Kick-off: palm-sized indoor quadcopter steered by gestures

A consumer brand wants a first drone for children and beginners, made for it under contract. The child steers it with a wristband or by holding a hand near it. We need a small four-rotor aircraft that can hit walls all afternoon. The brand plans 100,000 a year. It is a cheap product, so cost decides wherever the needs below are met.

Needs:
- Overall size within 140 x 140 x 30 mm, and no more than 50 g ready to fly.
- Six minutes of flight per charge.
- Near the end of the charge, full throttle still lifts at least 1.3 times the weight.
- It holds its height unaided and notices a hand or a wall on each of its four sides.
- It works with the brand's existing 2.4 GHz wristband over 60 m in the open.
- When it bumps into a wall or a table leg, the blades must not touch it.
- A blocked rotor loses power within half a second.
- One button on top switches it on and off, and must cut the power even if the software hangs.
- It survives falls of 1 m onto a hard floor.
- The user changes the battery and the propellers without tools.
- No screws or wires show from above.
- Dry indoor use; it takes off from tables and hard floors.

The wristband, charger and software are separate projects.

The maker is a contract toy factory with its own tool room, moulding, painting, pad printing, ultrasonic welding, electronics and assembly lines. Suppliers nearby offer stampings, springs, turned parts, die castings, motors, batteries, fasteners, foam and packaging.

## Design

I take 47 g as the design mass, below the 50 g limit. Each rotor then carries 11.8 g, or 0.115 N, in a hover. A fall of 1 m brings 0.047 x 9.81 x 1 = 0.46 J. That is a far harsher load than thrust, so toughness decides the shells.

**Lift inside 140 millimetres**

I choose 41.5 mm propellers. The ideal hover power is thrust times induced speed: sqrt(0.115 / (2 x 1.2 x 0.00135)) = 6.0 m/s, so four rotors need 2.7 W. Brushed motors and tiny blades return about a quarter of what they draw, which makes roughly 11 W, or 3 A at 3.7 V.

Larger rotors would need less power. Filling the 140 mm limit, with the same guards, gives 54 mm propellers about 72 mm apart. For equal thrust, torque grows with diameter: the 0.76 mN m that mine take at full throttle becomes 0.99, against a motor rated at 0.75. That asks for gears or a heavier motor. The rings would also stand only 5 mm apart, which leaves little room for anything between them.

So I use direct drive by four brushed coreless motors, 7 x 16 mm, with 0.55 mN m per ampere and 0.85 ohm. At 3.7 V and 1.5 A each, 3.7 - 1.5 x 0.92 - 6 x 0.08 leaves 1.84 V behind the winding, motor branch and supply. Divided by 0.00055 V s, that is 32,000 rpm. I estimate 73 g of lift there and 68 g at 3.5 V. On a fresh cell the propellers briefly ask more than the rated torque, about 0.93 mN m, still below the 1.6 available at the 3 A limit. Brushless motors would last longer, but each needs six transistors instead of one.

A stalled motor would draw 3.7 / (0.92 + 0.08) = 3.7 A, more than its 3 A plug allows. The board therefore measures each motor's current, holds it to 3 A and cuts all four motors when one stays blocked for 0.3 s.

**A battery between four rings**

The guard rings are 55 mm outside with a 45 mm bore, which leaves 1.75 mm round the blades at the seam. Rings that touch would make the aircraft smallest, with rotors 55 mm apart. But the corner of a 31.5 x 20 mm cell would then lie only 20.8 mm from a rotor axis, inside the bore and in the airflow. At 68 mm apart the same corner is 29.8 mm away, and the whole aircraft measures 123 mm.

There is no room for cell and board side by side, so I stack them: door, cell, cover floor, board, switch, canopy. The board is a 0.8 mm FR4 star, 42.8 mm from point to point. The lithium-polymer cell holds 350 mAh and gives 8.75 A, against 6 A at full throttle and 3.7 V, or about 7 A on a fresh cell. Its 17.5 A peak covers the 12 A that four starting motors may take for a moment. Its connector takes 9 A and lies in a channel beside it, so both come out together and are parted in the open.

For the hand sensing I put a 3 mm infrared emitter in a pod on each side, with a receiver under the board looking the same way. A barometer behind open-cell foam senses height. The aerial is a quarter wave of wire in one ring. The power button works a latch that opens the main switch without the processor.

**Shells that close over the wires**

At this volume I mould every shell. Polypropylene is light and tough, and it lets hooks bend. A solid ring of 5 x 5.6 mm section would weigh 28 mm² x 157 mm x 0.9 mg/mm³ = 4 g, or 16 g for four. Hollow, with 0.9 mm walls, the four come to about 9 g. So I split the rings at mid-height into a lower and an upper frame. The same seam splits the emitter pods, and neither frame needs a side core.

The lower frame carries the motors. Each hangs in a cup, so that its length lies below the propeller. One arm 2.8 mm wide and two spokes 1 mm wide climb from cup to ring. The wide arm has a 1.3 mm groove underneath for the two motor leads, which therefore never show from above. A cap snaps under each cup, backs up the motor and serves as a foot. This saves separate legs and puts the feet 68 mm apart.

The canopy is a separate moulding. With the upper frame on and the centre still open, I can see that no emitter lead is pinched. The canopy's skirt sits on a ledge of the upper frame, and its four bosses reach down to the lower frame. Four 1.4 x 5 screws from below then clamp belly cover, lower frame, upper frame and canopy in one stack. Four 1.2 x 3.5 screws close the rings at their outer corners. The power button is a tongue cut free in the canopy's top, so it costs no extra piece.

The belly cover holds the board above and the cell below. Its mould needs three slides, two for the hinge pin's seats and one for the catch window. A loose door would be lost, so mine hangs on a 1 mm steel pin at the front, where a forward skid pushes it shut. A fingernail frees its latch.

The propellers are nylon, PA6, for stiffness in thin blades. They come in two hands so that the torques cancel, and they are pressed on 1 mm shafts.

**Putting it together**

Motors go up into their cups, leads into the grooves, caps on. The belly cover stands in a nest and takes foam, board and two screws, then the frame. Motor plugs, emitters, upper frame and canopy follow from above. Crush ribs hold the stack while it is turned over for its eight screws. Cell, door and hinge pin come next, and the propellers last, once each motor's direction is checked.

**Where it stands against the brief**

- Size: met, 123 x 123 x 26 mm of the 140 x 140 x 30 mm allowed.
- Mass: 47 g by estimate, 45.1 g of pieces and about 1.5 g of leads, chips and solder, to be confirmed on the scales. The larger cell that lively flying needs adds about 9.1 x (0.52 / 0.35 - 1) = 4.4 g, which makes 46.6 + 4.4 = 51 g. So 1 g has to be saved elsewhere, and besides it all that the cell's bay and the guards above and below the rotors add.
- Six minutes: to be tested in a steady hover, missed in lively flying, and there is no reserve. The cell holds 1.3 Wh. At 13.9 W in lively flying that is 5.6 minutes down to empty; a steady hover takes six minutes from 85 % of the charge. A lithium cell mustn't be flown empty, and a larger one adds mass, as do grilles over the rotors. At the 50 g limit the 13.9 W become 13.9 x (50 / 47)^1.5 = 15.3 W. To keep a fifth in lively flying, the cell must then hold at least 15.3 x 0.1 / (0.8 x 3.7) = 0.52 Ah, in a larger bay.
- Lift: about 68 / 47 = 1.45 times the weight at 3.5 V, to be tested. It depends on getting the fast winding, 63,000 rpm unloaded. With the larger cell and guarded rotors, at 50 g, it falls to 68 / 50 = 1.36 times, so grilles and bars may take only 3 g of the lift. If they take more, the motors must be stronger, within the same 50 g.
- Height, hand sensing and 60 m of radio reach: to be tested. Whether the board's radio works with the brand's wristband isn't shown: I have to ask the brand for its protocol.
- Walls and table legs: met. The blade tips stay 6.7 mm inside the ring's outer edge. The blades do rise about 1 mm above the ring's top, so the rings don't protect a finger from above. Each rotor needs a grille over it that snaps off by hand, and closer bars below, with gaps too small for a child's finger to reach the blades; the mass they add and the lift they take have to be worked out.
- Blocked rotor: 0.3 s is what I ask of the software, to be tested. The current reading is good only to about 0.35 A, so the limit has to come down to 3 - 0.35 = 2.65 A to spare the 3 A plugs.
- Button: the circuit cuts power without the processor, so met.
- Falls of 1 m: to be tested, with spokes, cap hooks and door latch as the pieces to watch. For a whole afternoon of bumps, the fatigue of the spokes and the life of the motors' brushes have yet to be worked out and tested.
- Battery without tools: a fingernail frees the latch with about 3 x 1300 x 4.8 x 0.7 / 13.3³ = 5.6 N, but the pull that parts the plug isn't known yet and has to be measured. Propellers without tools: to be tested, both the pull by hand and the grip after several changes.
- No screws or wires from above: met. Eight screws enter from below, and the shells cover the board's two and all leads.
- Table and hard floor: met, but the belly clears the floor by only 0.8 mm, so on carpet it rests on its belly.
- Cost: not costed. Ten screws and a mould with three slides are where I would look first.

**Open rotors and a small cell**

The model that follows still has open rotors and the 350 mAh cell. Both hold up its release: the rotors because a child can be hurt, the cell because lively play ends too soon.

design.py (build123d, millimetres) builds the pieces and their assembly, and ends with product, the parts list, where each made piece names the folder of its shop programs. Its other words: bodies: what moves as one, the first standing still; joins: how the copies of a body hold; joints: a tree, each at 0 in the pose drawn; after: joints that move first; holds_by: the pair that keeps a setting, or hand, or load; lifted: off the floor for this move; stops: copies that meet at the end of a range; cables: drawn only; order: each copy with the way it comes from, and how far; show: about six seconds of the product at work; comes_out: pulls right out; limbs: a latch, tab or flap that bends as part of its piece; yearly: how many are made in a year; spec: the ratings, loads, sizes and flows of such a product; drives: what moves each axis; balances: it walks, flies, swims or balances. Part 1 of 2:

FILE: design.py
"""Sky Drone a palm-sized quadcopter with guard rings, four infrared pods and a wristband radio link."""
import functools
import math

from build123d import *


# ---- Layout: the nose points to +x, the caps stand on z = 0
ROTOR = 34  # x and y of each rotor axis
ROTOR_R = math.hypot(ROTOR, ROTOR)
HEIGHT = 26
WALL = 0.9  # of the polypropylene mouldings
DRAFT, CORE_DRAFT = 1, 0.6
SHUT_OFF = 3  # draft of a window's edges, where the mould's halves shut on each other
QUARTERS = (0, 90, 180, 270)  # turns about z: front left, rear left, rear right, front right
BLADE_ANGLES = (99, 116, 165, 129)
UP = (Align.CENTER, Align.CENTER, Align.MIN)
DOWN = (Align.CENTER, Align.CENTER, Align.MAX)

# ---- Guard rings, split at SEAM into an upper and a lower frame
RING_R = 27.5
BORE_R = 22.5
RING_TOP = 21.4
SEAM = 18.5
RING_BOTTOM = 15.8
FLOOR_TOP = RING_BOTTOM + WALL
WEB = 36.4  # edge of the deck between two rings
WEB_FILLET = 4.5
CROWN_R = 2.6
KEEL_R = 2.2  # lower outer edge of the rings
LIP_R = 1  # edges of the bores
BORE_DRAFT = 3
BORE_WAIST = RING_BOTTOM + LIP_R  # the bore is narrowest here
CHANNEL_R = RING_R - WALL - (RING_R - BORE_R - 2 * WALL) / 2
OPENING_R, OPENING_TIP = 26.6, 23.5  # star-shaped opening over the board
PEG_D, PEG_LONG = 1.3, 1.4  # pegs between the ring halves
SPIGOT_D = 2.6  # screw boss in each ring
PLAY = 0.2  # on the diameter of pegs and spigots: twice the moulding tolerance
GRIP = 0.1  # on the diameter, between the crush ribs that hold the shells together until they are screwed

# ---- Spokes and motor cups; angles count from the wide arm
SPOKE_ANGLES = (120, 240)
SPOKE_W, SPOKE_H = 1, 2.2
SPOKE_SLOPE = 0.5
SPOKE_ROWS = [(4.2, 1.8), (4.8, 1.25), (5.6, SPOKE_W), (20.9, SPOKE_W), (21.8, 1.2), (22.4, 1.7), (23, 2.1)]  # radius, width: it blends into cup and ring
ARM_W = 2.8
ARM_TOP = (10, 17.4)  # at the cup, at the ring
ARM_BOTTOM = 15  # at the ring
ARM_END = 24.8
GROOVE_W, GROOVE_TOP, GROOVE_SLOPE = 1.3, 8.8, 0.42  # way for the motor leads; its roof at the cup
CLIPS, CLIP_GAP, CLIP_D, CLIP_H = (7, 11, 15, 19), 1, 0.8, 1.3  # pairs of ribs that pinch the two leads, 1.2 wide, in it
CUP_BOTTOM, CUP_TOP = 6.5, 18.9
CUP_R = 4.5
CUP_BORE = (7.3, 7.06)  # at the mouth, at the roof
CUP_SEAT = 6.8  # between three straight crush ribs, which grip the 7 mm can
CUP_HOLE = 2.8
WINDOW_W, WINDOW_R, WINDOW_Z = 3, 3, 15.6
FLAT_R = 4.1
LOOP_ANGLES = (60, 180, 300)
LOOP_W, LOOP_SLOT_W = 4.9, 3.3
LOOP_R, LOOP_SLOT_R = 6.55, 5.75
LOOP_BOTTOM, LOOP_TOP = 8.7, 9.9

# ---- Motor cap, which is also the foot
CAP_R = 4.5
CAP_EDGE_R = 1.1
CAP_BORE = 7.3
CAP_FLOOR = 0.8
CAP_SLOT_W = 2  # at the rim
HOOK_W, HOOK_T, HOOK_BARB, HOOK_NOSE = 3, 0.7, 0.4, 1.4
HOOK_LEAD_IN = 0.4  # at both sides of its nose
HOOK_R = LOOP_SLOT_R - 0.05
HOOK_CATCH = LOOP_TOP + PLAY

# ---- Sensor pods
POD_ROOT, POD_MOUTH = 34, 39.3
POD_W = (7.9, 7)  # at the root, at the mouth
POD_TOP_W = (5.4, 4.6)
POD_HALF_H = 2.4
LEG_PITCH, LEG_L = 2.54, 3  # the emitter's legs
EMITTER_X = 33.5  # back of the emitter's flange
LAMP_D, LAMP_L, FLANGE_D, FLANGE_T = 3, 5.2, 3.8, 1  # a 3 mm (T-1) lamp
SLEEVE_T, SLEEVE_L = 0.15, 5.6  # its black sleeve, which shows in the pod's mouth
EMITTER_SEAT, FLANGE_SEAT = (d + 2 * SLEEVE_T + 0.1 for d in (LAMP_D, FLANGE_D))

# ---- Canopy
CANOPY_WALL = 1.1
CANOPY_FLANK_R = 29.2  # about the rotor axes
CANOPY_TIP = 32
CANOPY_CORNER = 2.4
CANOPY_FOOT = 20.6
CANOPY_SLOPE, CANOPY_END_SLOPE = 42, 35
CANOPY_GAP = 0.2
SHOULDER_R = 1.2  # between the sloping sides and the dome
LEDGE_W = 1.3
DOME_R, DOME_APEX = 135, 26.4
FIELD_R, FIELD_RING_R = 10.6, 12.4  # button field and the sunk ring round it
TONGUE_R, TONGUE_NECK, TONGUE_ROOT = 5.05, 6.4, -5.6
TONGUE_SLOT = 0.45
EMBLEM_R, EMBLEM_W, EMBLEM_GAP, EMBLEM_DEPTH = 3.7, 0.6, 52, 0.2
EMBLEM_BAR = (1, 4.4)
RECESS = 0.3
SQUARE = [(23.2, -2.3), (28, -1.7), (28, 1.7), (23.2, 2.3)]
ARROW_BACK, ARROW_TIP, ARROW_W, ARROW_TIP_W = 14.3, 27.6, 12.6, 3.4
STEM_X, STEM_D = 3.2, 1.8
GATE_TAB_W, GATE_TAB_H = 3.4, 1.5  # hangs from the tail's skirt and carries the gate
GATE_ROOM = 0.7  # in the upper frame, for the gate's vestige

# ---- Propeller
PROP_D = 41.5
HUB_D = 3.8
HUB_BOTTOM, HUB_H = 19.4, 4.3
BLADE_Z = 1.9  # middle of the blade over the hub's foot
BLADE_EDGE = [(1, 1.55), (4, 2.2), (8, 3.15), (13, 3.65), (17, 3.25), (19.6, 2.05)]  # radius, half width
BLADE_ROWS = [(0.6, 2, 33, 1.1), (4, 2.7, 29, 0.95), (8, 3.6, 23, 0.85), (13, 4.1, 16.5, 0.8), (17, 3.8, 13, 0.75), (21.2, 3, 11, 0.65)]  # radius, half span, pitch angle, thickness
BLADE_CAMBER = 0.13  # of the half span
HUB_BORE, HUB_SEAT, HUB_RIB_R = 1.2, 0.8, 0.22  # three crush ribs in the bore grip the 1 mm shaft

# ---- Coreless motor 7 x 16 with a 1 mm shaft, ordered with leads and a plug
MOTOR_D, MOTOR_L = 7, 16
MOTOR_FACE = CUP_TOP - 1
SHAFT_D, SHAFT_OUT = 1, 5
CAN_T = 0.3
NOSE_D = 2.5
BUSH_D, BUSH_L = 1.8, 1.5
MAGNET_D, MAGNET_L = 4.8, 10.5
WINDING_D, WINDING_T = 6.1, 0.5
END_CAP_L = 2.2
NOSE_H = 0.5
MAGNET_Z, SHAFT_END, MOTOR_REAR = -11.5, -14.8, -15.6  # from the front face
COMMUTATOR_D = 1.6
BRUSH_T, BRUSH_PRELOAD = 0.1, 0.04  # the commutator bends each leaf aside by its preload
LEAD_D, EMITTER_LEAD_D, POWER_LEAD_D = 0.6, 0.4, 1.6  # AWG 28 in thin FEP, AWG 32 in PVC, AWG 22 in silicone

# ---- Screws for plastics, 1.4 x 5 in the body and 1.2 x 3.5 in the rings
SCREW_D, SCREW_L, SCREW_HEAD = 1.4, 5, (2.7, 1.16)
PILOT_D, CLEAR_D, BOSS_D = 1.1, 1.6, 3.2
RING_SCREW_D, RING_SCREW_L, RING_SCREW_HEAD = 1.2, 3.5, (2.3, 1)
RING_PILOT_D, RING_CLEAR_D, RING_SINK_D = 0.95, 1.4, 2.6
RING_SCREW_SEAT, SPIGOT_FOOT = 16.6, 17.4
TIP_ROOM = 0.5  # beyond a screw's tip
BODY_SCREW = 26.5  # from the centre, in each point of the star
SCREW_SEAT = RING_BOTTOM - WALL
COLLAR_TOP = 19.4  # of the collars round the canopy's bosses: above the emitters' leads, which pass outside
BELLY_PEGS = [(26.5, 5.5), (-26.5, 5.5), (5.5, -26.5)]  # unequal, so the belly cover goes on one way only
BELLY_PEG_D, BELLY_PEG_TOP = 1.4, 17.9

# ---- Belly cover and battery bay
PAN_R, PAN_TIP, PAN_CORNER = 25, 23.4, 3
PAN_DRAFT = 4
PAN_BOTTOM = 10.75
PAN_FLOOR = PAN_BOTTOM + WALL
EAR_W, EAR_END = 15, 29
EYE_W, EYE_SILL = 7.4, 12.2  # a receiver's window, under each pod
BAY_END, BAY_W = 21.8, 21.4  # inside, at the mouth
BAY_SIDE, BAY_FLANK_R = 15.6, 26.7  # on the left it widens into a channel for the connector
BAY_BOTTOM = 0.8
BAY_CORNER = 1
DIVIDER_Y, DIVIDER_L = 11, 22  # between cell and connector
STOP_T, STOP_BOTTOM = 1.2, 5.2  # walls at the cell's ends
FRONT_STOP_Y, REAR_STOP_Y = 7, (-5, 7.5)
FORK_GAP, FORK_TOP = 1.3, 13.7  # pinches the board's battery leads
LAMPS = [(9.2, 18.4), (9.2, -18.4), (-9.2, 18.4), (-9.2, -18.4)]
BAROMETER_AT = (9.2, 0)
FENCE_T, FENCE_H = 0.8, 1  # round the barometer's foam

# ---- Battery door, hinged at the front so that a forward skid shuts it
DOOR_T, DOOR_GAP = 1.4, 0.25
DOOR_TOP = BAY_BOTTOM + DOOR_T
HINGE_D, HINGE_L, HINGE_PLAY, HINGE_HEAD = 1, 24, 0.2, (1.8, 0.4)
HINGE_SEAT = 1.1
KNURL_D, KNURL_L, KNURL_TEETH = 1.3, 2.2, 8  # under the pin's head
HINGE_X, HINGE_Y, HINGE_Z = 19.2, 12.4, DOOR_TOP + (HINGE_D + HINGE_PLAY) / 2  # y: the seat of the head
LUG_X, LUG_Y, LUG_TOP = 17, 9.9, 4.6  # fills the bay's corner round the knurl
LUG_POCKET_L = 4.8
KNUCKLE_Y, KNUCKLE_W, KNUCKLE_R = 7.2, 3, 1.5
DOOR_FRONT, DOOR_REAR = HINGE_X + KNUCKLE_R, DOOR_GAP - BAY_END
DOOR_SWING, SWING_GAP = 108, 0.8
DOOR_CORNER = 1.2  # chamfer of the front right corner
LATCH_T = 2.4
LATCH_X = DOOR_REAR + LATCH_T / 2
LATCH_ROOT, LATCH_CATCH, LATCH_TOP = -6, 2.8, 5
LATCH_SLOT, LATCH_RIB = 1.35, 0.8
BARB_Y, BARB_W, BARB_BITE, BARB_PLAY = 7.3, 3, 0.7, 0.25
NAIL_W, NAIL_DEPTH = 4.5, 1  # notch for a fingernail, behind the bay's rim
LATCH_BEND = 4.9  # degrees

# ---- Flight board and what plugs into it
BOARD_Z, BOARD_T = 14.8, 0.8
BOARD_TOP = BOARD_Z + BOARD_T
BOARD_FLANK_R, BOARD_TIP, BOARD_CORNER = 27.2, 21.4, 1.5
BOARD_SCREWS = [(-5.8, 17.6), (5.8, -17.6)]
BOARD_PEGS = [(17, 8.6), (-17, 6)]  # unequal, so the board goes on one way only
BOARD_PEG_D = 1.4
BOARD_REST = (STEM_X, 0)
SOCKET_PITCH = 1.2  # the motors' Molex Pico-EZmate, two ways; the leads leave along +x
SOCKET_BACK, SOCKET_FRONT, SOCKET_W, SOCKET_H, SOCKET_WALL = -2, 2.5, 4.2, 1.4, 0.4
PLUG_TOP, PLUG_LEAD_Z = 1.55, 0.95
PLUG_GRIP = 0.04  # a plug is this much wider than its socket
SUR_PITCH = 0.8  # the emitters' JST SUR, two ways, top entry: neither series takes the other's plug
SUR_X, SUR_T, SUR_W, SUR_H = 0.1, 2, 3.8, 2.7  # its header; x: the body's middle, off the footprint's
SUR_MOUTH, SUR_DEPTH, SUR_TOP = (1.2, 2.4), 1.8, 3.9  # the mated pair is an estimated envelope
MOTOR_SOCKET_R, EMITTER_SOCKET_R = 13.5, 18.1
RECEIVER_W, RECEIVER_T, RECEIVER_H = 6.8, 2.2, 3  # Vishay Heimdall, side view
LENS_R, LENS_PITCH, LENS_OUT = 1.3, 3.2, 1
RECEIVER_R = BOARD_TIP - LENS_OUT - RECEIVER_T / 2
AERIAL_PAD, AERIAL_D = (-6.4, -14.6), 0.5
SUPPLY_X, SUPPLY_HOLE = 18.9, 1.3
SUPPLY_PADS = [(SUPPLY_X, -7.8), (SUPPLY_X, -5.2)]  # minus, plus
SWITCH_W, SWITCH_H, SWITCH_BODY_H, SWITCH_BUTTON_D, SWITCH_TRAVEL = 6, 5, 3.5, 3.5, 0.25
BUTTON_GAP = 0.3
FOAM = (6, 5, 3)
FOAM_CORNER = 1

# ---- Cell 752030, its taped head toward the tail, and the in-line connector that lies beside it
CELL_L, CELL_W, CELL_T = 31.5, 20, 7.5
CELL_TAPE = 4.5
CELL_X = 0.6
CELL_HEAD, CELL_FOOT = CELL_X - CELL_L / 2, CELL_X + CELL_L / 2
CELL_LEAD_Y = -7
CELL_PAD, HEAD_PAD, HEAD_GAP = (24, 14, 1.5), (12, 4, 1.5), 1.1
BT_PITCH, BT_PIN = 2.6, 1  # the BT2.0 connector is an estimated envelope
BT_W, BT_T, BT_H = 6.2, 3.6, 8
BT_WALL, BT_DEPTH, BT_GRIP = 0.5, 4.5, 7  # the plug stands out of the socket by its grip
BATTERY_SOCKET_AT = (7.5, 13.4, 7.2)  # its back
LEAD_CORNER = 28  # x + y of the battery leads' way between the cell's corners and the bay's flanks
CELL_OUT = 14


# ---- Features that many pieces share

def tan(degrees):
    return math.tan(math.radians(degrees))


def rounded_rectangle(x0, x1, y0, y1, r):
    with BuildSketch() as outline:
        with Locations(((x0 + x1) / 2, (y0 + y1) / 2)):
            RectangleRounded(x1 - x0, y1 - y0, r)
    return outline.sketch


def drafted(sketch, z0, z1, taper):
    """A sketch raised or sunk from z0 to z1, narrowing by taper."""
    with BuildPart() as solid:
        extrude(Pos(0, 0, z0) * sketch, z1 - z0)
        draft(solid.faces().filter_by(lambda f: f.bounding_box().size.Z > 0.1), Plane((0, 0, z0), z_dir=(0, 0, z1 - z0)), taper)
    return solid.part


def sector(profile, width, taper=0):
    """A profile (r, z) turned about z and cut to a width at its foot, on +x; it narrows upward by taper."""
    foot, top = min(z for _, z in profile), max(z for _, z in profile) + 1
    narrowed = width / 2 - (top - foot) * tan(taper)
    with BuildPart() as piece:
        with BuildSketch(Plane.XZ):
            Polygon(*profile, align=None)
        revolve(axis=Axis.Z)
        with BuildSketch(Plane.YZ):
            Polygon((-width / 2, foot), (width / 2, foot), (narrowed, top), (-narrowed, top), align=None)
        extrude(amount=2 * LOOP_R, mode=Mode.INTERSECT)
    return piece.part


def rib(thick, long, high):
    """A rib that stands on z = 0 or hangs from it, with a lead-in round its tip."""
    with BuildPart() as block:
        Box(thick, long, abs(high), align=UP if high > 0 else DOWN)
        chamfer(block.edges().group_by(Axis.Z)[-1 if high > 0 else 0], 0.3)
    return block.part


def pin(d, root, tip, taper=0):
    """An upright pin, spigot or boss, d across at its chamfered tip."""
    way = math.copysign(1, tip - root)
    with BuildPart() as peg:
        with BuildSketch(Plane.XZ):
            Polygon((0, root), (d / 2 + abs(tip - root) * tan(taper), root), (d / 2, tip - way * 0.3), (d / 2 - 0.3, tip), (0, tip), align=None)
        revolve(axis=Axis.Z)
    return peg.part


def socket_hole(d, mouth, floor, lead_in=0.3, floor_d=None):
    """An upright hole with a lead-in at its mouth."""
    way = math.copysign(1, floor - mouth)
    with BuildPart() as hole:
        with BuildSketch(Plane.XZ):
            Polygon((0, mouth), (d / 2 + lead_in, mouth), (d / 2, mouth + way * lead_in), ((floor_d or d) / 2, floor), (0, floor), align=None)
        revolve(axis=Axis.Z)
    return hole.part


def screw_hole(mouth, floor, d=PILOT_D):
    return socket_hole(d, mouth, floor, 0.2, d - 2 * abs(floor - mouth) * tan(CORE_DRAFT))


def crush_ribs(d, mouth, floor):
    """Three ribs in an upright hole, which grip a pin of diameter d; they taper toward the mouth."""
    r, way = 0.3, math.copysign(1, floor - mouth)
    with BuildPart() as one:
        with BuildSketch(Plane.XZ):
            Polygon((0, mouth), (r / 3, mouth), (r, mouth + way * 0.3), (r, floor), (0, floor), align=None)
        revolve(axis=Axis.Z)
    with BuildPart() as ribs:
        with PolarLocations((d - GRIP) / 2 + r, 3, 60):
            add(one.part)
    return ribs.part


# ---- Frames

def rotor_place(quarter, z=0):
    """On a rotor's axis, with +x along the wide arm toward the centre."""
    return Rot(0, 0, quarter) * Location((ROTOR, ROTOR, z), (0, 0, 225))


def spoke_z(r):
    """Height of a thin spoke's middle at radius r from its rotor."""
    return BORE_WAIST - SPOKE_SLOPE * (BORE_R - r)


def rotor_grid():
    return GridLocations(2 * ROTOR, 2 * ROTOR, 2, 2)


def star(flank_r, tip, corner):
    """The four-pointed outline between the rings."""
    with BuildSketch() as outline:
        Rectangle(2 * tip, 2 * tip)
        with rotor_grid():
            Circle(flank_r, mode=Mode.SUBTRACT)
        fillet(outline.vertices(), corner)
    return outline.sketch


def frame_outline(inset):
    with BuildSketch() as outline:
        Rectangle(2 * (WEB - inset), 2 * (WEB - inset))
        with rotor_grid():
            Circle(RING_R - inset)
        fillet([v for v in outline.vertices() if min(abs(v.X), abs(v.Y)) < ROTOR / 2], WEB_FILLET + inset)
    return outline.sketch


def bore(inset, upper):
    """The opening of one ring in the upper or the lower frame, widened by inset."""
    r, edge = BORE_R + inset, max(LIP_R - inset, 0.3)
    face = RING_TOP - inset if upper else RING_BOTTOM + inset
    beyond = 1 if upper else -1
    r_face = r + abs(face - SEAM) * tan(BORE_DRAFT) * (1 if upper or inset else -1)
    with BuildPart() as opening:
        with BuildSketch(Plane.XZ) as section:
            Polygon((0, SEAM - beyond), (r, SEAM - beyond), (r, SEAM), (r_face, face), (r + 2, face), (r + 2, face + beyond), (0, face + beyond), align=None)
            fillet(section.vertices().sort_by_distance((r_face, face, 0))[0], edge)
        revolve(axis=Axis.Z)
    return opening.part


@functools.cache
def frame_half(upper, inset=0):
    """The filled outer shape of the upper or lower frame; with inset, the room inside it."""
    face = RING_TOP - inset if upper else RING_BOTTOM + inset
    with BuildPart() as half:
        extrude(Pos(0, 0, SEAM) * frame_outline(inset), face - SEAM)
        fillet(half.edges().group_by(Axis.Z)[-1 if upper else 0], (CROWN_R if upper else KEEL_R) - inset)
        with rotor_grid():
            add(bore(inset, upper), mode=Mode.SUBTRACT)
    return half.part


@functools.cache
def pod_half(upper):
    """Half of a sensor pod on +x."""
    side = 1 if upper else -1
    with BuildPart() as pod:
        for z, (root, mouth), back in ((SEAM, POD_W, 0), (SEAM + side * POD_HALF_H, POD_TOP_W, 0.1)):
            with BuildSketch(Plane.XY.offset(z)) as plan:
                Polygon((POD_ROOT, -root / 2), (POD_MOUTH - back, -mouth / 2), (POD_MOUTH - back, mouth / 2), (POD_ROOT, root / 2), align=None)
                fillet(plan.vertices().group_by(Axis.X)[-1], 0.9)
        loft(ruled=True)
        fillet(pod.edges().group_by(Axis.Z)[-1 if upper else 0].filter_by(lambda e: e.center().X > POD_ROOT + 1), 0.4)
    return pod.part


@functools.cache
def emitter_seat():
    """The room of an emitter on +x: light tube, groove for the flange, slot for the legs."""
    with BuildPart() as seat:
        with BuildSketch(Plane.XY.offset(SEAM)):
            back, front = EMITTER_X - SLEEVE_T - 0.1, EMITTER_X + FLANGE_T + SLEEVE_T + 0.1
            Polygon((back, 0), (back, FLANGE_SEAT / 2), (front, FLANGE_SEAT / 2), (front, EMITTER_SEAT / 2),
                    (POD_MOUTH - 0.4, EMITTER_SEAT / 2), (POD_MOUTH + 0.1, EMITTER_SEAT / 2 + 0.2), (POD_MOUTH + 0.1, 0), align=None)
        revolve(axis=Axis((0, 0, SEAM), (1, 0, 0)))
        with Locations((EMITTER_X - 0.6, 0, SEAM)):
            Box(1.4, 3.3, 0.7)
    return seat.part


def round_ring(*angles):
    """Places in the middle of each ring's channel, at angles from the wide arm."""
    return [rotor_place(q) * Rot(0, 0, a) * Pos(CHANNEL_R, 0, 0) for q in QUARTERS for a in angles]


def channel_blocks(upper, screw_long, peg_long):
    """Blocks in the channels, which carry the screw bosses, the pegs and the emitters."""
    with BuildPart() as blocks:
        for angles, long in (((180,), screw_long), (SPOKE_ANGLES, peg_long)):
            with Locations(*round_ring(*angles)), Locations((0, 0, SEAM)):
                Box(RING_R - BORE_R, long, 3, align=UP if upper else DOWN)
        with PolarLocations(EMITTER_X + 1.2, 4), Locations((0, 0, SEAM)):
            Box(4.4, FLANGE_SEAT + 2 * WALL, 3, align=UP if upper else DOWN)
    return blocks.part


def canopy_prism(outset, z0, z1):
    with BuildPart() as prism:
        extrude(Pos(0, 0, z0) * star(CANOPY_FLANK_R - outset, CANOPY_TIP + outset, CANOPY_CORNER + outset), z1 - z0)
    return prism.part


@functools.cache
def gate_pockets():
    """The room under the deck for the canopy's gate tab: one in each point, so that the frame fits all four ways."""
    half = GATE_TAB_W / 2 + 0.4
    with BuildPart() as pockets:
        with PolarLocations(0, 4):
            add(drafted(rounded_rectangle(CANOPY_TIP - CANOPY_WALL - GATE_ROOM, CANOPY_TIP + GATE_ROOM, -half, half, 0.3), SEAM, CANOPY_FOOT, SHUT_OFF))
    return pockets.part


def make_upper_frame():
    with BuildPart() as room:
        add(frame_half(True, WALL))
        add(channel_blocks(True, SPIGOT_D + 0.2, PEG_D + 0.3), mode=Mode.SUBTRACT)
        add(canopy_prism(CANOPY_GAP + WALL, CANOPY_FOOT - WALL, RING_TOP), mode=Mode.SUBTRACT)
    with BuildPart() as frame:
        add(frame_half(True))
        # rebate and opening for the canopy
        add(canopy_prism(CANOPY_GAP, CANOPY_FOOT, HEIGHT), mode=Mode.SUBTRACT)
        rim = min(frame.faces().sort_by(Axis.Z)[-1].inner_wires(), key=lambda w: w.bounding_box().center().length)
        fillet(rim.edges(), 0.5)
        with PolarLocations(0, 4):
            add(pod_half(True))
        add(room.part, mode=Mode.SUBTRACT)
        add(canopy_prism(CANOPY_GAP - LEDGE_W, SEAM, HEIGHT), mode=Mode.SUBTRACT)
        add(gate_pockets(), mode=Mode.SUBTRACT)
        with PolarLocations(0, 4):
            add(emitter_seat(), mode=Mode.SUBTRACT)
        # screw bosses and pegs, with their lead-ins
        with Locations(*round_ring(180)):
            add(pin(SPIGOT_D, SEAM, SPIGOT_FOOT))
            add(screw_hole(SPIGOT_FOOT, RING_SCREW_SEAT + RING_SCREW_L + TIP_ROOM, RING_PILOT_D), mode=Mode.SUBTRACT)
        with Locations(*round_ring(*SPOKE_ANGLES)):
            add(pin(PEG_D, SEAM, SEAM - PEG_LONG))
    return frame.part


def groove_z(r):
    """Height of the roof of the leads' groove at radius r from its rotor."""
    return GROOVE_TOP + GROOVE_SLOPE * (r - CUP_R)


@functools.cache
def lead_groove():
    """The groove under a wide arm. It climbs through the ring's floor, where it is open toward the board, so the leads never cross the belly cover's rim."""
    inside, end = BORE_R + WALL + 0.1, OPENING_R + 0.1
    with BuildPart() as groove:
        with BuildSketch(Plane.XZ):
            Polygon((3, CUP_BOTTOM - 1), (end, CUP_BOTTOM - 1), (end, groove_z(inside)), (inside, groove_z(inside)), (CUP_R, GROOVE_TOP), (3, GROOVE_TOP), align=None)
        extrude(amount=GROOVE_W / 2, both=True)
    return groove.part


def lead_clips():
    """Upright round ribs on both walls of the groove, with a lead-in at their lower ends."""
    with BuildPart() as clips:
        for r in CLIPS:
            with Locations((r, 0)), GridLocations(0, CLIP_GAP + CLIP_D, 1, 2):
                add(pin(CLIP_D, groove_z(r) + 0.2, groove_z(r) - CLIP_H))
    return clips.part


@functools.cache
def cup_windows():
    with BuildPart() as windows:
        with PolarLocations(0, 3):
            add(drafted(rounded_rectangle(WINDOW_R, CUP_R + 1, -WINDOW_W / 2, WINDOW_W / 2, 0.3), CUP_TOP, WINDOW_Z, DRAFT))
    return windows.part


@functools.cache
def motor_cup():
    """A motor cup with its loops, wide arm and thin spokes, about the rotor's axis."""
    along = Vector(1, 0, SPOKE_SLOPE)
    with BuildPart() as arm:
        with BuildSketch(Plane.XZ):
            Polygon((3.6, CUP_BOTTOM), (CUP_R, CUP_BOTTOM), (BORE_R, ARM_BOTTOM), (ARM_END, ARM_BOTTOM), (ARM_END, RING_BOTTOM + 0.4), (BORE_R + 0.5, RING_BOTTOM + 0.4),
                    (BORE_R + 0.5, ARM_TOP[1]), (3.6, ARM_TOP[0] - 0.3), align=None)
        extrude(amount=ARM_W / 2, both=True)
        fillet(arm.edges().filter_by(lambda e: e.length > 15).group_by(Axis.Z)[-1], 0.8)
        # draft both ways from the parting, which follows the spokes
        with BuildSketch(Plane.YZ.shift_origin((0, 0, spoke_z(0)))):
            Trapezoid(ARM_W, 4, 90 - DRAFT, align=(Align.CENTER, Align.MIN))
            mirror(about=Plane.XZ)
        extrude(amount=RING_R * along.length, dir=along.normalized(), mode=Mode.INTERSECT)
    with BuildPart() as spoke:
        for r, wide in SPOKE_ROWS:
            with BuildSketch(Plane.YZ.offset(r)):
                with Locations((0, spoke_z(r))):
                    SlotOverall(SPOKE_H, wide, rotation=90)
        loft(ruled=True)
    with BuildPart() as loop:
        add(sector([(4, LOOP_BOTTOM), (LOOP_R, LOOP_BOTTOM), (LOOP_R - 0.02, LOOP_TOP - 0.25), (LOOP_R - 0.25, LOOP_TOP), (4, LOOP_TOP)], LOOP_W, DRAFT))
        add(sector([(3.8, LOOP_BOTTOM), (LOOP_SLOT_R + 0.2, LOOP_BOTTOM), (LOOP_SLOT_R, LOOP_BOTTOM + 0.3), (LOOP_SLOT_R + 0.02, LOOP_TOP), (3.8, LOOP_TOP)], LOOP_SLOT_W, -DRAFT), mode=Mode.SUBTRACT)
    with BuildPart() as crush_rib:
        root = CUP_BORE[0] / 2 + 0.05
        for z, crest, half in ((CUP_BOTTOM + 0.3, root - 0.05, 0.05), (CUP_BOTTOM + 1.1, CUP_SEAT / 2, 0.1), (MOTOR_FACE, CUP_SEAT / 2, 0.3)):
            with BuildSketch(Plane.XY.offset(z)):
                Polygon((crest, half), (crest, -half), (root, -half - 0.25), (root, half + 0.25), align=None)
        loft(ruled=True)
    with BuildPart() as cup:
        with BuildSketch(Plane.XZ) as section:
            top_r = CUP_R - (CUP_TOP - LOOP_BOTTOM) * tan(CORE_DRAFT)
            Polygon((0, CUP_BOTTOM), (CUP_R - (LOOP_BOTTOM - CUP_BOTTOM) * tan(DRAFT), CUP_BOTTOM), (CUP_R, LOOP_BOTTOM), (top_r, CUP_TOP), (0, CUP_TOP), align=None)
            fillet(section.vertices().sort_by_distance((top_r, CUP_TOP, 0))[0], 0.4)
        revolve(axis=Axis.Z)
        add(arm.part)
        with Locations(*[Rot(0, 0, a) for a in SPOKE_ANGLES]):
            add(spoke.part)
        with Locations(*[Rot(0, 0, a) for a in LOOP_ANGLES]):
            add(loop.part)
        # a flat and a cooling window over each spoke
        with PolarLocations(0, 3):
            add(drafted(rounded_rectangle(FLAT_R, CUP_R + 1, -3, 3, 0.3), CUP_TOP, WINDOW_Z, DRAFT), mode=Mode.SUBTRACT)
        add(cup_windows(), mode=Mode.SUBTRACT)
        # the motor's seat
        add(socket_hole(CUP_BORE[0], CUP_BOTTOM, MOTOR_FACE, 0.2, CUP_BORE[1]), mode=Mode.SUBTRACT)
        Cylinder(CUP_HOLE / 2, HEIGHT, align=UP, mode=Mode.SUBTRACT)
        with Locations(*[Rot(0, 0, a) for a in LOOP_ANGLES]):
            add(crush_rib.part)
    return cup.part


def body_screws():
    return [Rot(0, 0, q) * Pos(BODY_SCREW, 0, 0) for q in QUARTERS]


def make_lower_frame():
    with BuildPart() as room:
        add(frame_half(False, WALL))
        add(channel_blocks(False, SPIGOT_D + 2 * WALL, PEG_D + 2 * WALL), mode=Mode.SUBTRACT)
    with BuildPart() as frame:
        add(frame_half(False))
        with PolarLocations(0, 4):
            add(pod_half(False))
        add(room.part, mode=Mode.SUBTRACT)
        extrude(Pos(0, 0, RING_BOTTOM) * star(OPENING_R, OPENING_TIP, PAN_CORNER), WALL, mode=Mode.SUBTRACT)
        with Locations(*[rotor_place(q) for q in QUARTERS]):
            add(motor_cup())
            # the way of the motor's leads
            add(lead_groove(), mode=Mode.SUBTRACT)
            add(lead_clips())
        with PolarLocations(0, 4):
            add(emitter_seat(), mode=Mode.SUBTRACT)
        # sunk seats of the ring screws, sockets of the upper frame's bosses and pegs
        with Locations(*round_ring(180)):
            add(socket_hole(SPIGOT_D + PLAY, SEAM, SPIGOT_FOOT, 0.2), mode=Mode.SUBTRACT)
            Cylinder(RING_SINK_D / 2, RING_SCREW_SEAT, align=UP, mode=Mode.SUBTRACT)
            Cylinder(RING_CLEAR_D / 2, HEIGHT, align=UP, mode=Mode.SUBTRACT)
        with Locations(*round_ring(*SPOKE_ANGLES)):
            add(socket_hole(PEG_D + PLAY, SEAM, FLOOR_TOP), mode=Mode.SUBTRACT)
        # collars that grip the canopy's bosses and keep the emitters' leads from under them, and the sockets of the belly cover's pegs
        with Locations(*body_screws()):
            add(pin(BOSS_D + 2 * WALL, FLOOR_TOP, COLLAR_TOP, CORE_DRAFT))
            add(socket_hole(BOSS_D + PLAY, COLLAR_TOP, FLOOR_TOP, 0.25), mode=Mode.SUBTRACT)
            add(crush_ribs(BOSS_D, FLOOR_TOP + 1.6, FLOOR_TOP))
            Cylinder(CLEAR_D / 2, HEIGHT, align=UP, mode=Mode.SUBTRACT)
        with Locations((BODY_SCREW + BOSS_D / 2, 0, FLOOR_TOP)):
            Box(2.4, WALL + 0.3, COLLAR_TOP - FLOOR_TOP, align=UP, mode=Mode.SUBTRACT)
        with Locations(*BELLY_PEGS):
            add(pin(BELLY_PEG_D + 2 * WALL, FLOOR_TOP, BELLY_PEG_TOP, DRAFT))
            add(socket_hole(BELLY_PEG_D + PLAY, RING_BOTTOM, BELLY_PEG_TOP, 0.15), mode=Mode.SUBTRACT)
            add(crush_ribs(BELLY_PEG_D, RING_BOTTOM, BELLY_PEG_TOP))
    return frame.part


# ---- Canopy, motor cap and propellers

def dome_z(r):
    return DOME_APEX - DOME_R + math.sqrt(DOME_R ** 2 - r ** 2)


def dome(lowered):
    """All that lies under the canopy's top: a shallow dome with a flat field in the middle."""
    edge, flat = CANOPY_TIP + 4, (FIELD_R + FIELD_RING_R) / 2
    with BuildPart() as under:
        with BuildSketch(Plane.XZ.shift_origin((0, 0, -lowered))):
            with BuildLine():
                Polyline((edge, dome_z(edge)), (edge, RING_BOTTOM), (0, RING_BOTTOM), (0, HEIGHT), (flat, HEIGHT))
                ThreePointArc((flat, HEIGHT), (BODY_SCREW, dome_z(BODY_SCREW)), (edge, dome_z(edge)))
            make_face()
        revolve(axis=Axis.Z)
    return under.part


@functools.cache
def canopy_body(inset=0):
    """The canopy as a solid; with inset, the room inside it."""
    knee = RING_TOP + 0.1 - inset * tan(45 - CANOPY_SLOPE / 2)
    top = HEIGHT - 0.2 - inset
    with BuildPart() as body:
        add(canopy_prism(-inset, CANOPY_FOOT - inset / 2, knee))
        shoulder = Pos(0, 0, top) * star(CANOPY_FLANK_R + inset + (top - knee) / tan(CANOPY_SLOPE), CANOPY_TIP - inset - (top - knee) / tan(CANOPY_END_SLOPE), 0.6)
        loft([body.faces().sort_by(Axis.Z)[-1], shoulder.face()], ruled=True)
        extrude(shoulder, 1)
        add(dome(inset), mode=Mode.INTERSECT)
        if not inset:
            crown = max(body.faces().filter_by(lambda f: f.bounding_box().min.Z > knee), key=lambda f: f.area)
            fillet(crown.edges().filter_by(lambda e: e.bounding_box().max.Z < top), SHOULDER_R)
    return body.part


@functools.cache
def tongue_slot(floor):
    """The keyhole slot that frees the power button."""
    with BuildPart() as slot:
        with BuildSketch(Plane.XY.offset(floor)) as keyhole:
            for grown, mode in ((TONGUE_SLOT, Mode.ADD), (0, Mode.SUBTRACT)):
                Circle(TONGUE_R + grown, mode=mode)
                Rectangle(-TONGUE_ROOT, TONGUE_NECK + 2 * grown, align=(Align.MAX, Align.CENTER), mode=mode)
            fillet([v for v in keyhole.vertices() if TONGUE_ROOT + 0.5 < v.X < -1], 1)
        extrude(amount=3)
    return slot.part


def make_canopy():
    with BuildPart() as recesses:
        with BuildSketch(Plane.XY.offset(RING_TOP)) as panels:
            with Locations(*[Rot(0, 0, q) for q in QUARTERS[1:]]):
                Polygon(*SQUARE, align=None)
            with BuildLine():
                back, tip = (ARROW_BACK, ARROW_W / 2), (ARROW_TIP, ARROW_TIP_W / 2)
                RadiusArc(back, tip, -CANOPY_FLANK_R)
                Line(tip, (ARROW_TIP, 0))
                RadiusArc(back, (math.hypot(*back) - 0.4, 0), CANOPY_FLANK_R / 2 + 4)
                mirror(about=Plane.XZ)
            make_face()
            fillet(panels.vertices().filter_by(lambda v: not (v.X > 0 and abs(v.Y) < 0.1)), 0.2)
            Circle(FIELD_RING_R)
            Circle(FIELD_R, mode=Mode.SUBTRACT)
        extrude(amount=HEIGHT - RING_TOP)
        add(dome(RECESS), mode=Mode.SUBTRACT)
    with BuildPart() as posts:
        # screw bosses in the four points, the front one keyed
        with Locations(*body_screws()):
            add(pin(BOSS_D, HEIGHT, FLOOR_TOP, CORE_DRAFT))
        key = BODY_SCREW + BOSS_D / 2
        add(drafted(rounded_rectangle(key - 0.8, key + 0.9, -WALL / 2 - 0.1, WALL / 2 + 0.1, 0.3), HEIGHT, FLOOR_TOP + 0.2, CORE_DRAFT))
        # stem that reaches the switch
        with Locations((STEM_X, 0)):
            add(pin(STEM_D, HEIGHT, BOARD_TOP + SWITCH_H + BUTTON_GAP, DRAFT))
        add(dome(CANOPY_WALL / 2), mode=Mode.INTERSECT)
    with BuildPart() as canopy:
        add(canopy_body())
        add(canopy_body(CANOPY_WALL), mode=Mode.SUBTRACT)
        add(recesses.part, mode=Mode.SUBTRACT)
        add(tongue_slot(HEIGHT - CANOPY_WALL), mode=Mode.SUBTRACT)
        # power emblem, sunk into the button
        with BuildSketch(Plane.XY.offset(HEIGHT)):
            with BuildLine(mode=Mode.PRIVATE) as arc:
                CenterArc((0, 0), EMBLEM_R, EMBLEM_GAP, 360 - 2 * EMBLEM_GAP)
            SlotArc(arc.wire(), EMBLEM_W)
            with Locations((sum(EMBLEM_BAR) / 2, 0)):
                SlotOverall(EMBLEM_BAR[1] - EMBLEM_BAR[0], EMBLEM_W)
        extrude(amount=-EMBLEM_DEPTH, mode=Mode.SUBTRACT)
        add(posts.part)
        # gate tab
        with Locations((CANOPY_WALL / 2 - CANOPY_TIP, 0, CANOPY_FOOT)):
            add(rib(CANOPY_WALL, GATE_TAB_W, -GATE_TAB_H))
        with Locations(*body_screws()):
            add(screw_hole(FLOOR_TOP, dome_z(BODY_SCREW) - RECESS - CANOPY_WALL), mode=Mode.SUBTRACT)
    return canopy.part


@functools.cache
def cap_hook():
    """A hook on +x. Its nose is ramped outside, relieved inside so that it bends clear of the cup, and chamfered at both sides."""
    inner, top, half = HOOK_R - HOOK_T, HOOK_CATCH + HOOK_NOSE, HOOK_W / 2
    with BuildPart() as hook:
        add(sector([(CAP_R - 0.4, CUP_BOTTOM - 2.4), (HOOK_R - 0.05, CUP_BOTTOM - 0.9), (HOOK_R, HOOK_CATCH), (HOOK_R + HOOK_BARB, HOOK_CATCH), (HOOK_R + HOOK_BARB, HOOK_CATCH + 0.2),
                    (HOOK_R - 0.05, top), (inner + 0.15, top), (inner, HOOK_CATCH), (inner - 0.05, CUP_BOTTOM), (CAP_R - 0.4, CUP_BOTTOM)], HOOK_W))
        with BuildSketch(Plane.YZ):
            Polygon((half - HOOK_LEAD_IN, top), (half, top - 2 * HOOK_LEAD_IN), (half, top), align=None)
            mirror(about=Plane.YZ)
        extrude(amount=LOOP_R, mode=Mode.SUBTRACT)
    return hook.part


def make_motor_cap():
    with BuildPart() as cap:
        with BuildSketch(Plane.XZ) as section:
            foot_r = CAP_R - CUP_BOTTOM * tan(DRAFT)
            Polygon((0, 0), (foot_r, 0), (CAP_R, CUP_BOTTOM), (0, CUP_BOTTOM), align=None)
            fillet(section.vertices().sort_by_distance((foot_r, 0, 0))[0], CAP_EDGE_R)
        revolve(axis=Axis.Z)
        # hooks that snap into the cup's loops
        with Locations(*[Rot(0, 0, a) for a in LOOP_ANGLES]):
            add(cap_hook())
        # bore, with a ledge under the motor's rim and a well for its leads
        ledge = MOTOR_FACE - MOTOR_L
        with BuildSketch(Plane.XZ):
            Polygon((0, CAP_FLOOR), (MOTOR_D / 2 - 0.8, CAP_FLOOR), (MOTOR_D / 2 - 0.45, ledge), (CAP_BORE / 2 - 0.05, ledge), (CAP_BORE / 2, CUP_BOTTOM - 0.3),
                    (CAP_BORE / 2 + 0.2, CUP_BOTTOM), (0, CUP_BOTTOM), align=None)
        revolve(axis=Axis.Z, mode=Mode.SUBTRACT)
        add(cap_slot(), mode=Mode.SUBTRACT)
    return cap.part


def cap_slot():
    """The slot through which the motor's leads climb to the arm."""
    with BuildSketch() as plan:
        Rectangle(CAP_R + 0.5, CAP_SLOT_W, align=(Align.MIN, Align.CENTER))
    return drafted(plan.sketch, CUP_BOTTOM, CAP_FLOOR, SHUT_OFF)


def blade_plane(r, angle, hand):
    """The plane of a blade's section at radius r, with its x along the chord."""
    return Plane((r, 0, BLADE_Z), x_dir=(0, math.cos(math.radians(angle)), hand * math.sin(math.radians(angle))), z_dir=(1, 0, 0))


def propeller(hand):
    """hand 1 turns anticlockwise seen from above, -1 clockwise."""
    with BuildPart() as blade:
        for r, half, angle, thick in BLADE_ROWS:
            with BuildSketch(blade_plane(r, angle, hand)):
                with BuildLine():
                    edge, camber = thick / 4, BLADE_CAMBER * half
                    ThreePointArc((-half, edge - camber), (0, thick / 2), (half, edge - camber))
                    Line((half, edge - camber), (half, -edge - camber))
                    ThreePointArc((half, -edge - camber), (0, -thick / 2), (-half, -edge - camber))
                    Line((-half, -edge - camber), (-half, edge - camber))
                make_face()
        loft()
        with BuildSketch(Plane.XY.offset(-1)):
            with BuildLine():
                Spline(*BLADE_EDGE, (PROP_D / 2, 0), *[(r, -half) for r, half in BLADE_EDGE[::-1]])
                Line(BLADE_EDGE[0], (BLADE_EDGE[0][0], -BLADE_EDGE[0][1]))
            make_face()
        extrude(amount=HUB_H + 2, mode=Mode.INTERSECT)
    with BuildPart() as prop:
        with BuildSketch(Plane.XZ) as section:
            top_r = HUB_D / 2 - (HUB_H - BLADE_Z) * tan(2 * DRAFT)
            Polygon((0, 0), (HUB_D / 2 - BLADE_Z * tan(DRAFT), 0), (HUB_D / 2, BLADE_Z), (top_r, HUB_H), (0, HUB_H), align=None)
            fillet(section.vertices().sort_by_distance((top_r, HUB_H, 0))[0], 1)
        revolve(axis=Axis.Z)
        with PolarLocations(0, 2):
            add(blade.part)
        # blind bore for the 1 mm motor shaft, whose floor sets the height; its ribs have a lead-in
        deep = MOTOR_FACE + SHAFT_OUT - HUB_BOTTOM
        add(socket_hole(HUB_BORE, 0, deep, 0.2), mode=Mode.SUBTRACT)
        with PolarLocations(HUB_SEAT / 2 + HUB_RIB_R, 3):
            with Locations((0, 0, 0.3)):
                Cone(0.05, HUB_RIB_R, 0.5, align=UP)
            with Locations((0, 0, 0.8)):
                Cylinder(HUB_RIB_R, deep - 0.8, align=UP)
    return prop.part


def make_propeller_a():
    return propeller(-1)


def make_propeller_b():
    return propeller(1)


# ---- Belly cover, door, board and pads

def pan(inset):
    """The star-shaped pan of the belly cover; with inset, the room in it."""
    with BuildPart() as solid:
        add(drafted(star(PAN_R + inset, PAN_TIP - inset, PAN_CORNER - inset), RING_BOTTOM, PAN_BOTTOM + inset, PAN_DRAFT))
        fillet(solid.edges().group_by(Axis.Z)[0], 1.3 - inset)
    return solid.part


def bay_outline(outset):
    """The battery bay in plan: the cell's room, and the connector's channel between the left rings."""
    with BuildSketch() as outline:
        with Locations((0, -BAY_W / 2 - outset)):
            Rectangle(2 * (BAY_END + outset), BAY_W / 2 + BAY_SIDE + 2 * outset, align=(Align.CENTER, Align.MIN))
        with Locations((ROTOR, ROTOR), (-ROTOR, ROTOR)):
            Circle(BAY_FLANK_R - outset, mode=Mode.SUBTRACT)
        fillet(outline.vertices(), BAY_CORNER + outset)
    return outline.sketch


def bay_rib(x0, x1, y0, y1, bottom):
    """A wall that hangs from the bay's roof, with a lead-in round its edge."""
    with BuildPart() as wall:
        add(drafted(rounded_rectangle(x0, x1, y0, y1, 0.38), PAN_BOTTOM, bottom, CORE_DRAFT))
        chamfer(wall.edges().group_by(Axis.Z)[0], 0.2)
    return wall.part


def catch_window():
    """The window in the bay's rear wall; the door's barb rests on its sill."""
    with BuildPart() as window:
        with BuildSketch(Plane.YZ.offset(0.3 - BAY_END)):
            with Locations((BARB_Y, LATCH_CATCH - BARB_PLAY)):
                RectangleRounded(BARB_W + 1, LATCH_TOP - LATCH_CATCH + 2 * BARB_PLAY, 0.3, align=(Align.CENTER, Align.MIN))
        extrude(amount=-2)
    return window.part


@functools.cache
def eye_windows():
    """A notch in each point of the pan, through which a receiver looks the same way as the emitter above it."""
    with BuildPart() as windows:
        with PolarLocations(0, 4):
            add(drafted(rounded_rectangle(PAN_TIP - 2.2, PAN_TIP + 0.3, -EYE_W / 2, EYE_W / 2, 0.3), RING_BOTTOM, EYE_SILL, SHUT_OFF))
    return windows.part


@functools.cache
def lug_pocket():
    """The room over the hinge's lug, which is cored from above, past the board's post, and opens into the bay."""
    lean = (BOARD_Z - LUG_TOP) * tan(SHUT_OFF)
    with BuildSketch() as plan:
        with Locations((LUG_X - lean, LUG_Y - lean)):
            Rectangle(LUG_POCKET_L, BAY_SIDE, align=(Align.MIN, Align.MIN))
        with Locations((ROTOR, ROTOR)):
            Circle(BAY_FLANK_R + 0.1, mode=Mode.SUBTRACT)
        fillet(plan.vertices(), lean + 0.1)
    return drafted(plan.sketch, BOARD_Z, LUG_TOP, SHUT_OFF)


def make_belly_cover():
    front_stop, rear_stop = CELL_FOOT + 0.05, CELL_HEAD - HEAD_GAP
    with BuildPart() as bay:
        add(drafted(bay_outline(0), BAY_BOTTOM, PAN_BOTTOM, DRAFT))
        # a wall for the pouch's foot, a buttressed one for the pad on its head, and the divider, which also stops the shut door
        add(bay_rib(front_stop, front_stop + STOP_T, -BAY_W / 2 - 0.6, FRONT_STOP_Y, STOP_BOTTOM), mode=Mode.SUBTRACT)
        add(bay_rib(rear_stop - STOP_T, rear_stop, *REAR_STOP_Y, STOP_BOTTOM), mode=Mode.SUBTRACT)
        with Locations((0, sum(REAR_STOP_Y) / 2)), GridLocations(0, 6, 1, 2):
            add(bay_rib(rear_stop - STOP_T - 1.4, rear_stop - 0.3, -WALL / 2, WALL / 2, STOP_BOTTOM + 0.5), mode=Mode.SUBTRACT)
        add(bay_rib(-DIVIDER_L / 2, DIVIDER_L / 2, DIVIDER_Y - WALL / 2, DIVIDER_Y + WALL / 2, DOOR_TOP), mode=Mode.SUBTRACT)
        add(drafted(rounded_rectangle(LUG_X, BAY_END + 1, LUG_Y, BAY_SIDE, 0.3), PAN_BOTTOM, BAY_BOTTOM, CORE_DRAFT), mode=Mode.SUBTRACT)
    with BuildPart() as cover:
        add(pan(0))
        add(drafted(bay_outline(WALL + 0.1), PAN_FLOOR, BAY_BOTTOM, DRAFT))
        # ears for the body screws, with lips that enter the frame's opening and pegs that press into its floor
        with BuildSketch(Plane.XY.offset(SCREW_SEAT)):
            with PolarLocations(0, 4):
                add(rounded_rectangle(PAN_TIP - 4, EAR_END, -EAR_W / 2, EAR_W / 2, 2.5))
        extrude(amount=WALL)
        add(pan(WALL), mode=Mode.SUBTRACT)
        add(eye_windows(), mode=Mode.SUBTRACT)
        with PolarLocations(PAN_TIP - WALL / 2, 4), GridLocations(0, (EAR_W + EYE_W) / 2, 1, 2), Locations((0, 0, RING_BOTTOM)):
            add(rib(WALL, (EAR_W - EYE_W) / 2 - 1, WALL))
        with Locations(*BELLY_PEGS):
            add(pin(BELLY_PEG_D, RING_BOTTOM, BELLY_PEG_TOP, CORE_DRAFT))
        with Locations(*body_screws()):
            Cylinder(CLEAR_D / 2, HEIGHT, align=UP, mode=Mode.SUBTRACT)
        # posts and pegs for the board
        with Locations(*BOARD_SCREWS):
            add(pin(BOSS_D, PAN_FLOOR, BOARD_TOP - SCREW_L - TIP_ROOM - WALL))
        for places, d in ((BOARD_SCREWS, BOSS_D), ([*BOARD_PEGS, BOARD_REST], BOARD_PEG_D + 0.8)):
            with Locations(*[(x, y, PAN_FLOOR) for x, y in places]):
                Cone(d / 2 + 0.05, d / 2, BOARD_Z - PAN_FLOOR, align=UP)
        with Locations(*BOARD_PEGS):
            add(pin(BOARD_PEG_D, BOARD_Z, BOARD_TOP + 0.5))
        add(board_pilots(), mode=Mode.SUBTRACT)
        add(bay.part, mode=Mode.SUBTRACT)
        add(lug_pocket(), mode=Mode.SUBTRACT)
        # fence that holds the barometer's foam without glue
        with BuildSketch(Plane.XY.offset(PAN_FLOOR)):
            with Locations(BAROMETER_AT):
                for grown, mode in ((PLAY / 2 + FENCE_T, Mode.ADD), (PLAY / 2, Mode.SUBTRACT)):
                    RectangleRounded(FOAM[0] + 2 * grown, FOAM[1] + 2 * grown, FOAM_CORNER + grown, mode=mode)
        extrude(amount=FENCE_H)
        # strain relief: the battery socket passes an opening in the roof, and its leads are drawn sideways into a fork that pinches them
        fork_end, fork_mouth, cheek = SUPPLY_PADS[0][1] - POWER_LEAD_D / 2 - 0.3, -RECEIVER_W / 2 - 0.6, FORK_GAP / 2 + WALL
        add(drafted(rounded_rectangle(SUPPLY_X - cheek, SUPPLY_X + cheek, fork_end - WALL, fork_mouth, 0.6), PAN_FLOOR, FORK_TOP, DRAFT))
        with BuildSketch(Plane.XY.offset(PAN_BOTTOM)) as way:
            add(rounded_rectangle(front_stop + STOP_T + 0.1, BAY_END - 0.25, -BT_W / 2 - 0.3, BT_W / 2 + 0.3, 0.3))
            add(rounded_rectangle(SUPPLY_X - FORK_GAP / 2, SUPPLY_X + FORK_GAP / 2, fork_end, 0, 0.6))
            fillet(way.vertices().filter_by(lambda v: abs(abs(v.X - SUPPLY_X) - FORK_GAP / 2) < 0.01 and abs(v.Y + BT_W / 2 + 0.3) < 0.01), 0.2)
        extrude(amount=FORK_TOP - PAN_BOTTOM, mode=Mode.SUBTRACT)
        with Locations(*[(x, y, PAN_BOTTOM) for x, y in LAMPS]):
            Cylinder(1.1, WALL, align=UP, mode=Mode.SUBTRACT)
        add(catch_window(), mode=Mode.SUBTRACT)
        add(hinge_holes(), mode=Mode.SUBTRACT)
    return cover.part


def hinge_holes():
    """The seats of the door's pin: sunk for its head in the lug, plain in the right wall."""
    with BuildPart() as holes:
        with Locations(Location((HINGE_X, 0, HINGE_Z), (-90, 0, 0))):
            add(socket_hole(HINGE_SEAT, HINGE_Y, LUG_Y - 0.1, 0.15))
            add(socket_hole(HINGE_HEAD[0] + PLAY, HINGE_Y + 2, HINGE_Y, 0.1))
            add(socket_hole(HINGE_SEAT, -BAY_W / 2 - WALL - 0.1, 0.1 - BAY_W / 2, 0.15))
    return holes.part


def board_pilots():
    with BuildPart() as pilots:
        with Locations(*BOARD_SCREWS):
            add(screw_hole(BOARD_Z, BOARD_TOP - SCREW_L - TIP_ROOM))
    return pilots.part

def arch(r, foot):
    """A knuckle's width of a round-topped arch about the hinge."""
    with BuildPart() as solid:
        with BuildSketch(Plane.XZ):
            with BuildLine():
                Polyline((HINGE_X - r, HINGE_Z), (HINGE_X - r, foot), (HINGE_X + r, foot), (HINGE_X + r, HINGE_Z))
                CenterArc((HINGE_X, HINGE_Z), r, 0, 180)
            make_face()
        extrude(amount=KNUCKLE_W / 2, both=True)
    return solid.part


def nail_notch(outward=0):
    """The notch under the barb, in which a fingernail draws the latch forward."""
    with BuildPart() as notch:
        with Locations((DOOR_REAR + NAIL_DEPTH, BARB_Y + BARB_W / 2, LATCH_CATCH)):
            Box(NAIL_DEPTH + outward, NAIL_W, LATCH_CATCH, align=Align.MAX)
    return notch.part


def make_battery_door():
    latch_end, slot_x = BARB_Y + BARB_W / 2, DOOR_REAR + LATCH_T
    with BuildPart() as door:
        with BuildSketch(Plane.XY.offset(BAY_BOTTOM)):
            add(bay_outline(-DOOR_GAP))
            # room to swing past the front wall, the lug and the flank
            with Locations((DOOR_FRONT, 0)):
                Rectangle(BAY_END, 2 * BAY_SIDE, align=(Align.MIN, Align.CENTER), mode=Mode.SUBTRACT)
            add(rounded_rectangle(LUG_X - SWING_GAP, BAY_END + 1, LUG_Y - DOOR_GAP, BAY_SIDE, 0.5), mode=Mode.SUBTRACT)
            with Locations((ROTOR, ROTOR)):
                Circle(BAY_FLANK_R + SWING_GAP, mode=Mode.SUBTRACT)
        extrude(amount=DOOR_T)
        # the front right corner is cut back, so that it swings clear of the bay's round corner
        chamfer(door.edges().filter_by(Axis.Z).group_by(Axis.X)[-1].sort_by(Axis.Y)[0], DOOR_CORNER)
        # latch: a bar, slotted into a springy arm and a rib that stiffens its root and limits its travel
        with BuildSketch(Plane.XY.offset(DOOR_TOP)):
            with Locations((DOOR_REAR, latch_end)):
                Rectangle(LATCH_T + LATCH_SLOT + LATCH_RIB, latch_end - LATCH_ROOT + 3, align=(Align.MIN, Align.MAX))
        extrude(amount=LATCH_TOP - DOOR_TOP)
        with BuildSketch(Plane.XY.offset(BAY_BOTTOM)):
            add(rounded_rectangle(slot_x, slot_x + LATCH_SLOT, LATCH_ROOT, BAY_SIDE, 0.6))
            with Locations((slot_x + LATCH_SLOT, latch_end)):
                Rectangle(2 * LATCH_T, BAY_SIDE, align=(Align.MAX, Align.MIN))
        extrude(amount=LATCH_TOP, mode=Mode.SUBTRACT)
        with BuildSketch(Plane.XZ.offset(-BARB_Y)):
            tip = -BAY_END - BARB_BITE
            Polygon((DOOR_REAR, LATCH_CATCH), (DOOR_REAR, LATCH_TOP), (tip, LATCH_CATCH + 0.25), (tip, LATCH_CATCH), align=None)
        extrude(amount=BARB_W / 2, both=True)
        add(nail_notch(), mode=Mode.SUBTRACT)
        # two knuckles that arch over the hinge pin; the plate beside them bears on it from below
        with GridLocations(0, 2 * KNUCKLE_Y, 1, 2):
            add(arch(KNUCKLE_R, DOOR_TOP))
            add(arch((HINGE_D + HINGE_PLAY) / 2, BAY_BOTTOM), mode=Mode.SUBTRACT)
    return door.part


def socket_places(turn, r):
    """Four sockets round the board's top."""
    return [Rot(0, 0, q + turn) * Pos(r, 0, BOARD_TOP) for q in QUARTERS]


def battery_socket_place():
    """On edge in its channel, mouth toward the tail."""
    return Plane(BATTERY_SOCKET_AT, x_dir=(0, 0, 1), z_dir=(-1, 0, 0)).location


def board_outline():
    return star(BOARD_FLANK_R, BOARD_TIP, BOARD_CORNER)


def make_flight_board():
    with BuildPart() as board:
        with BuildSketch():
            add(board_outline())
            for places, d in ((BOARD_SCREWS + BOARD_PEGS, CLEAR_D), ([AERIAL_PAD], AERIAL_D), (SUPPLY_PADS, SUPPLY_HOLE)):
                with Locations(*places):
                    Circle(d / 2, mode=Mode.SUBTRACT)
        extrude(amount=BOARD_T)
    return board.part


def foam_pad(long, wide, thick):
    with BuildPart() as pad:
        with BuildSketch():
            RectangleRounded(long, wide, FOAM_CORNER)
        extrude(amount=thick)
    return pad.part


def make_barometer_pad():
    return foam_pad(*FOAM)


def make_cell_pad():
    return foam_pad(*CELL_PAD)


def make_head_pad():
    return foam_pad(*HEAD_PAD)


# ---- Bought parts

def tube(outer, inner, z0, z1):
    with BuildPart() as ring:
        with BuildSketch(Plane.XY.offset(z0)):
            Circle(outer / 2)
            Circle(inner / 2, mode=Mode.SUBTRACT)
        extrude(amount=z1 - z0)
    return ring.part


def make_motor_can():
    """Drawn steel can with its bearing tube; the front face lies on z = 0."""
    with BuildPart() as can:
        Cylinder(MOTOR_D / 2, MOTOR_L, align=DOWN)
        fillet(can.edges().group_by(Axis.Z)[-1], 0.4)
        with Locations((0, 0, -0.4)):
            Cylinder(MOTOR_D / 2 - CAN_T, MOTOR_L, align=DOWN, mode=Mode.SUBTRACT)
        add(tube(NOSE_D, BUSH_D, MAGNET_Z, NOSE_H))
        Cylinder(BUSH_D / 2, MOTOR_L, mode=Mode.SUBTRACT)
    return can.part


def make_motor_magnet():
    return tube(MAGNET_D, NOSE_D, MAGNET_Z, MAGNET_Z + MAGNET_L)


def make_motor_bush():
    return tube(BUSH_D, SHAFT_D + 0.06, 0, BUSH_L)


def make_motor_end_cap():
    with BuildPart() as cap:
        with Locations((0, 0, MOTOR_REAR)):
            Cylinder(MOTOR_D / 2 - CAN_T, END_CAP_L, align=UP)
        with Locations((0, 0, SHAFT_END)):
            Cylinder(MOTOR_D / 2 - CAN_T - 0.7, END_CAP_L, align=UP, mode=Mode.SUBTRACT)
    return cap.part


def make_motor_brush():
    """A leaf that presses on the commutator, on a post that stands in the end cap."""
    leaf = COMMUTATOR_D / 2 - BRUSH_PRELOAD + BRUSH_T / 2
    with BuildPart() as brush:
        with Locations((-0.6, leaf, SHAFT_END + 0.5)):
            Box(2.8, BRUSH_T, 0.8, align=UP)
        with Locations((-1.8, leaf + 0.15, SHAFT_END)):
            Box(0.5, 0.3, 1.3, align=UP)
    return brush.part


def make_motor_shaft():
    with BuildPart() as shaft:
        with Locations((0, 0, SHAFT_END)):
            Cylinder(SHAFT_D / 2, SHAFT_OUT - SHAFT_END, align=UP)
        chamfer(shaft.edges().filter_by(GeomType.CIRCLE), 0.1)
    return shaft.part


def make_motor_winding():
    """The hollow winding on its commutator."""
    with BuildPart() as winding:
        flange = MAGNET_Z - 0.3
        add(tube(WINDING_D, WINDING_D - 2 * WINDING_T, flange, MAGNET_Z + MAGNET_L))
        add(tube(WINDING_D, SHAFT_D, flange - 0.8, flange))
        add(tube(COMMUTATOR_D, SHAFT_D, SHAFT_END + 0.3, flange))
    return winding.part


def tapping_screw(d, long, head):
    head_d, head_h = head
    with BuildPart() as screw:
        with BuildSketch(Plane.XZ) as section:
            Polygon((0, -long), (d / 10, -long), (d / 2, 0.8 * d - long), (d / 2, 0), (head_d / 2, 0), (head_d / 2, head_h), (0, head_h), align=None)
            fillet(section.vertices().sort_by_distance((head_d / 2, head_h, 0))[0], d / 3)
        revolve(axis=Axis.Z)
        with Locations((0, 0, head_h)):
            Box(d, 0.3, head_h / 2, align=DOWN, mode=Mode.SUBTRACT)
            Box(0.3, d, head_h / 2, align=DOWN, mode=Mode.SUBTRACT)
    return screw.part


def make_screw():
    return tapping_screw(SCREW_D, SCREW_L, SCREW_HEAD)


def make_ring_screw():
    return tapping_screw(RING_SCREW_D, RING_SCREW_L, RING_SCREW_HEAD)


def make_hinge_pin():
    """A toy axle, its head standing on z = 0: the straight knurl bites into the lug, and the rest is a slip fit."""
    with BuildPart() as rod:
        Cylinder(HINGE_D / 2, HINGE_L, align=DOWN)
        chamfer(rod.edges().sort_by(Axis.Z)[0], 0.35)
        Cylinder(HINGE_HEAD[0] / 2, HINGE_HEAD[1], align=UP)
        with BuildSketch():
            with PolarLocations(HINGE_D / 2 - 0.05, KNURL_TEETH):
                Polygon((0, -0.15), ((KNURL_D - HINGE_D) / 2 + 0.05, 0), (0, 0.15), align=None)
        extrude(amount=-KNURL_L)
    return rod.part


def make_infrared_emitter():
    """3 mm (T-1) lamp with cropped legs; its flange stands on z = 0."""
    with BuildPart() as lamp:
        Cylinder(LAMP_D / 2, LAMP_L, align=UP)
        fillet(lamp.edges().sort_by(Axis.Z)[-1], LAMP_D / 2 - 0.05)
        Cylinder(FLANGE_D / 2, FLANGE_T, align=UP)
        with GridLocations(0, LEG_PITCH, 1, 2):
            Box(0.5, 0.5, LEG_L, align=DOWN)
    return lamp.part
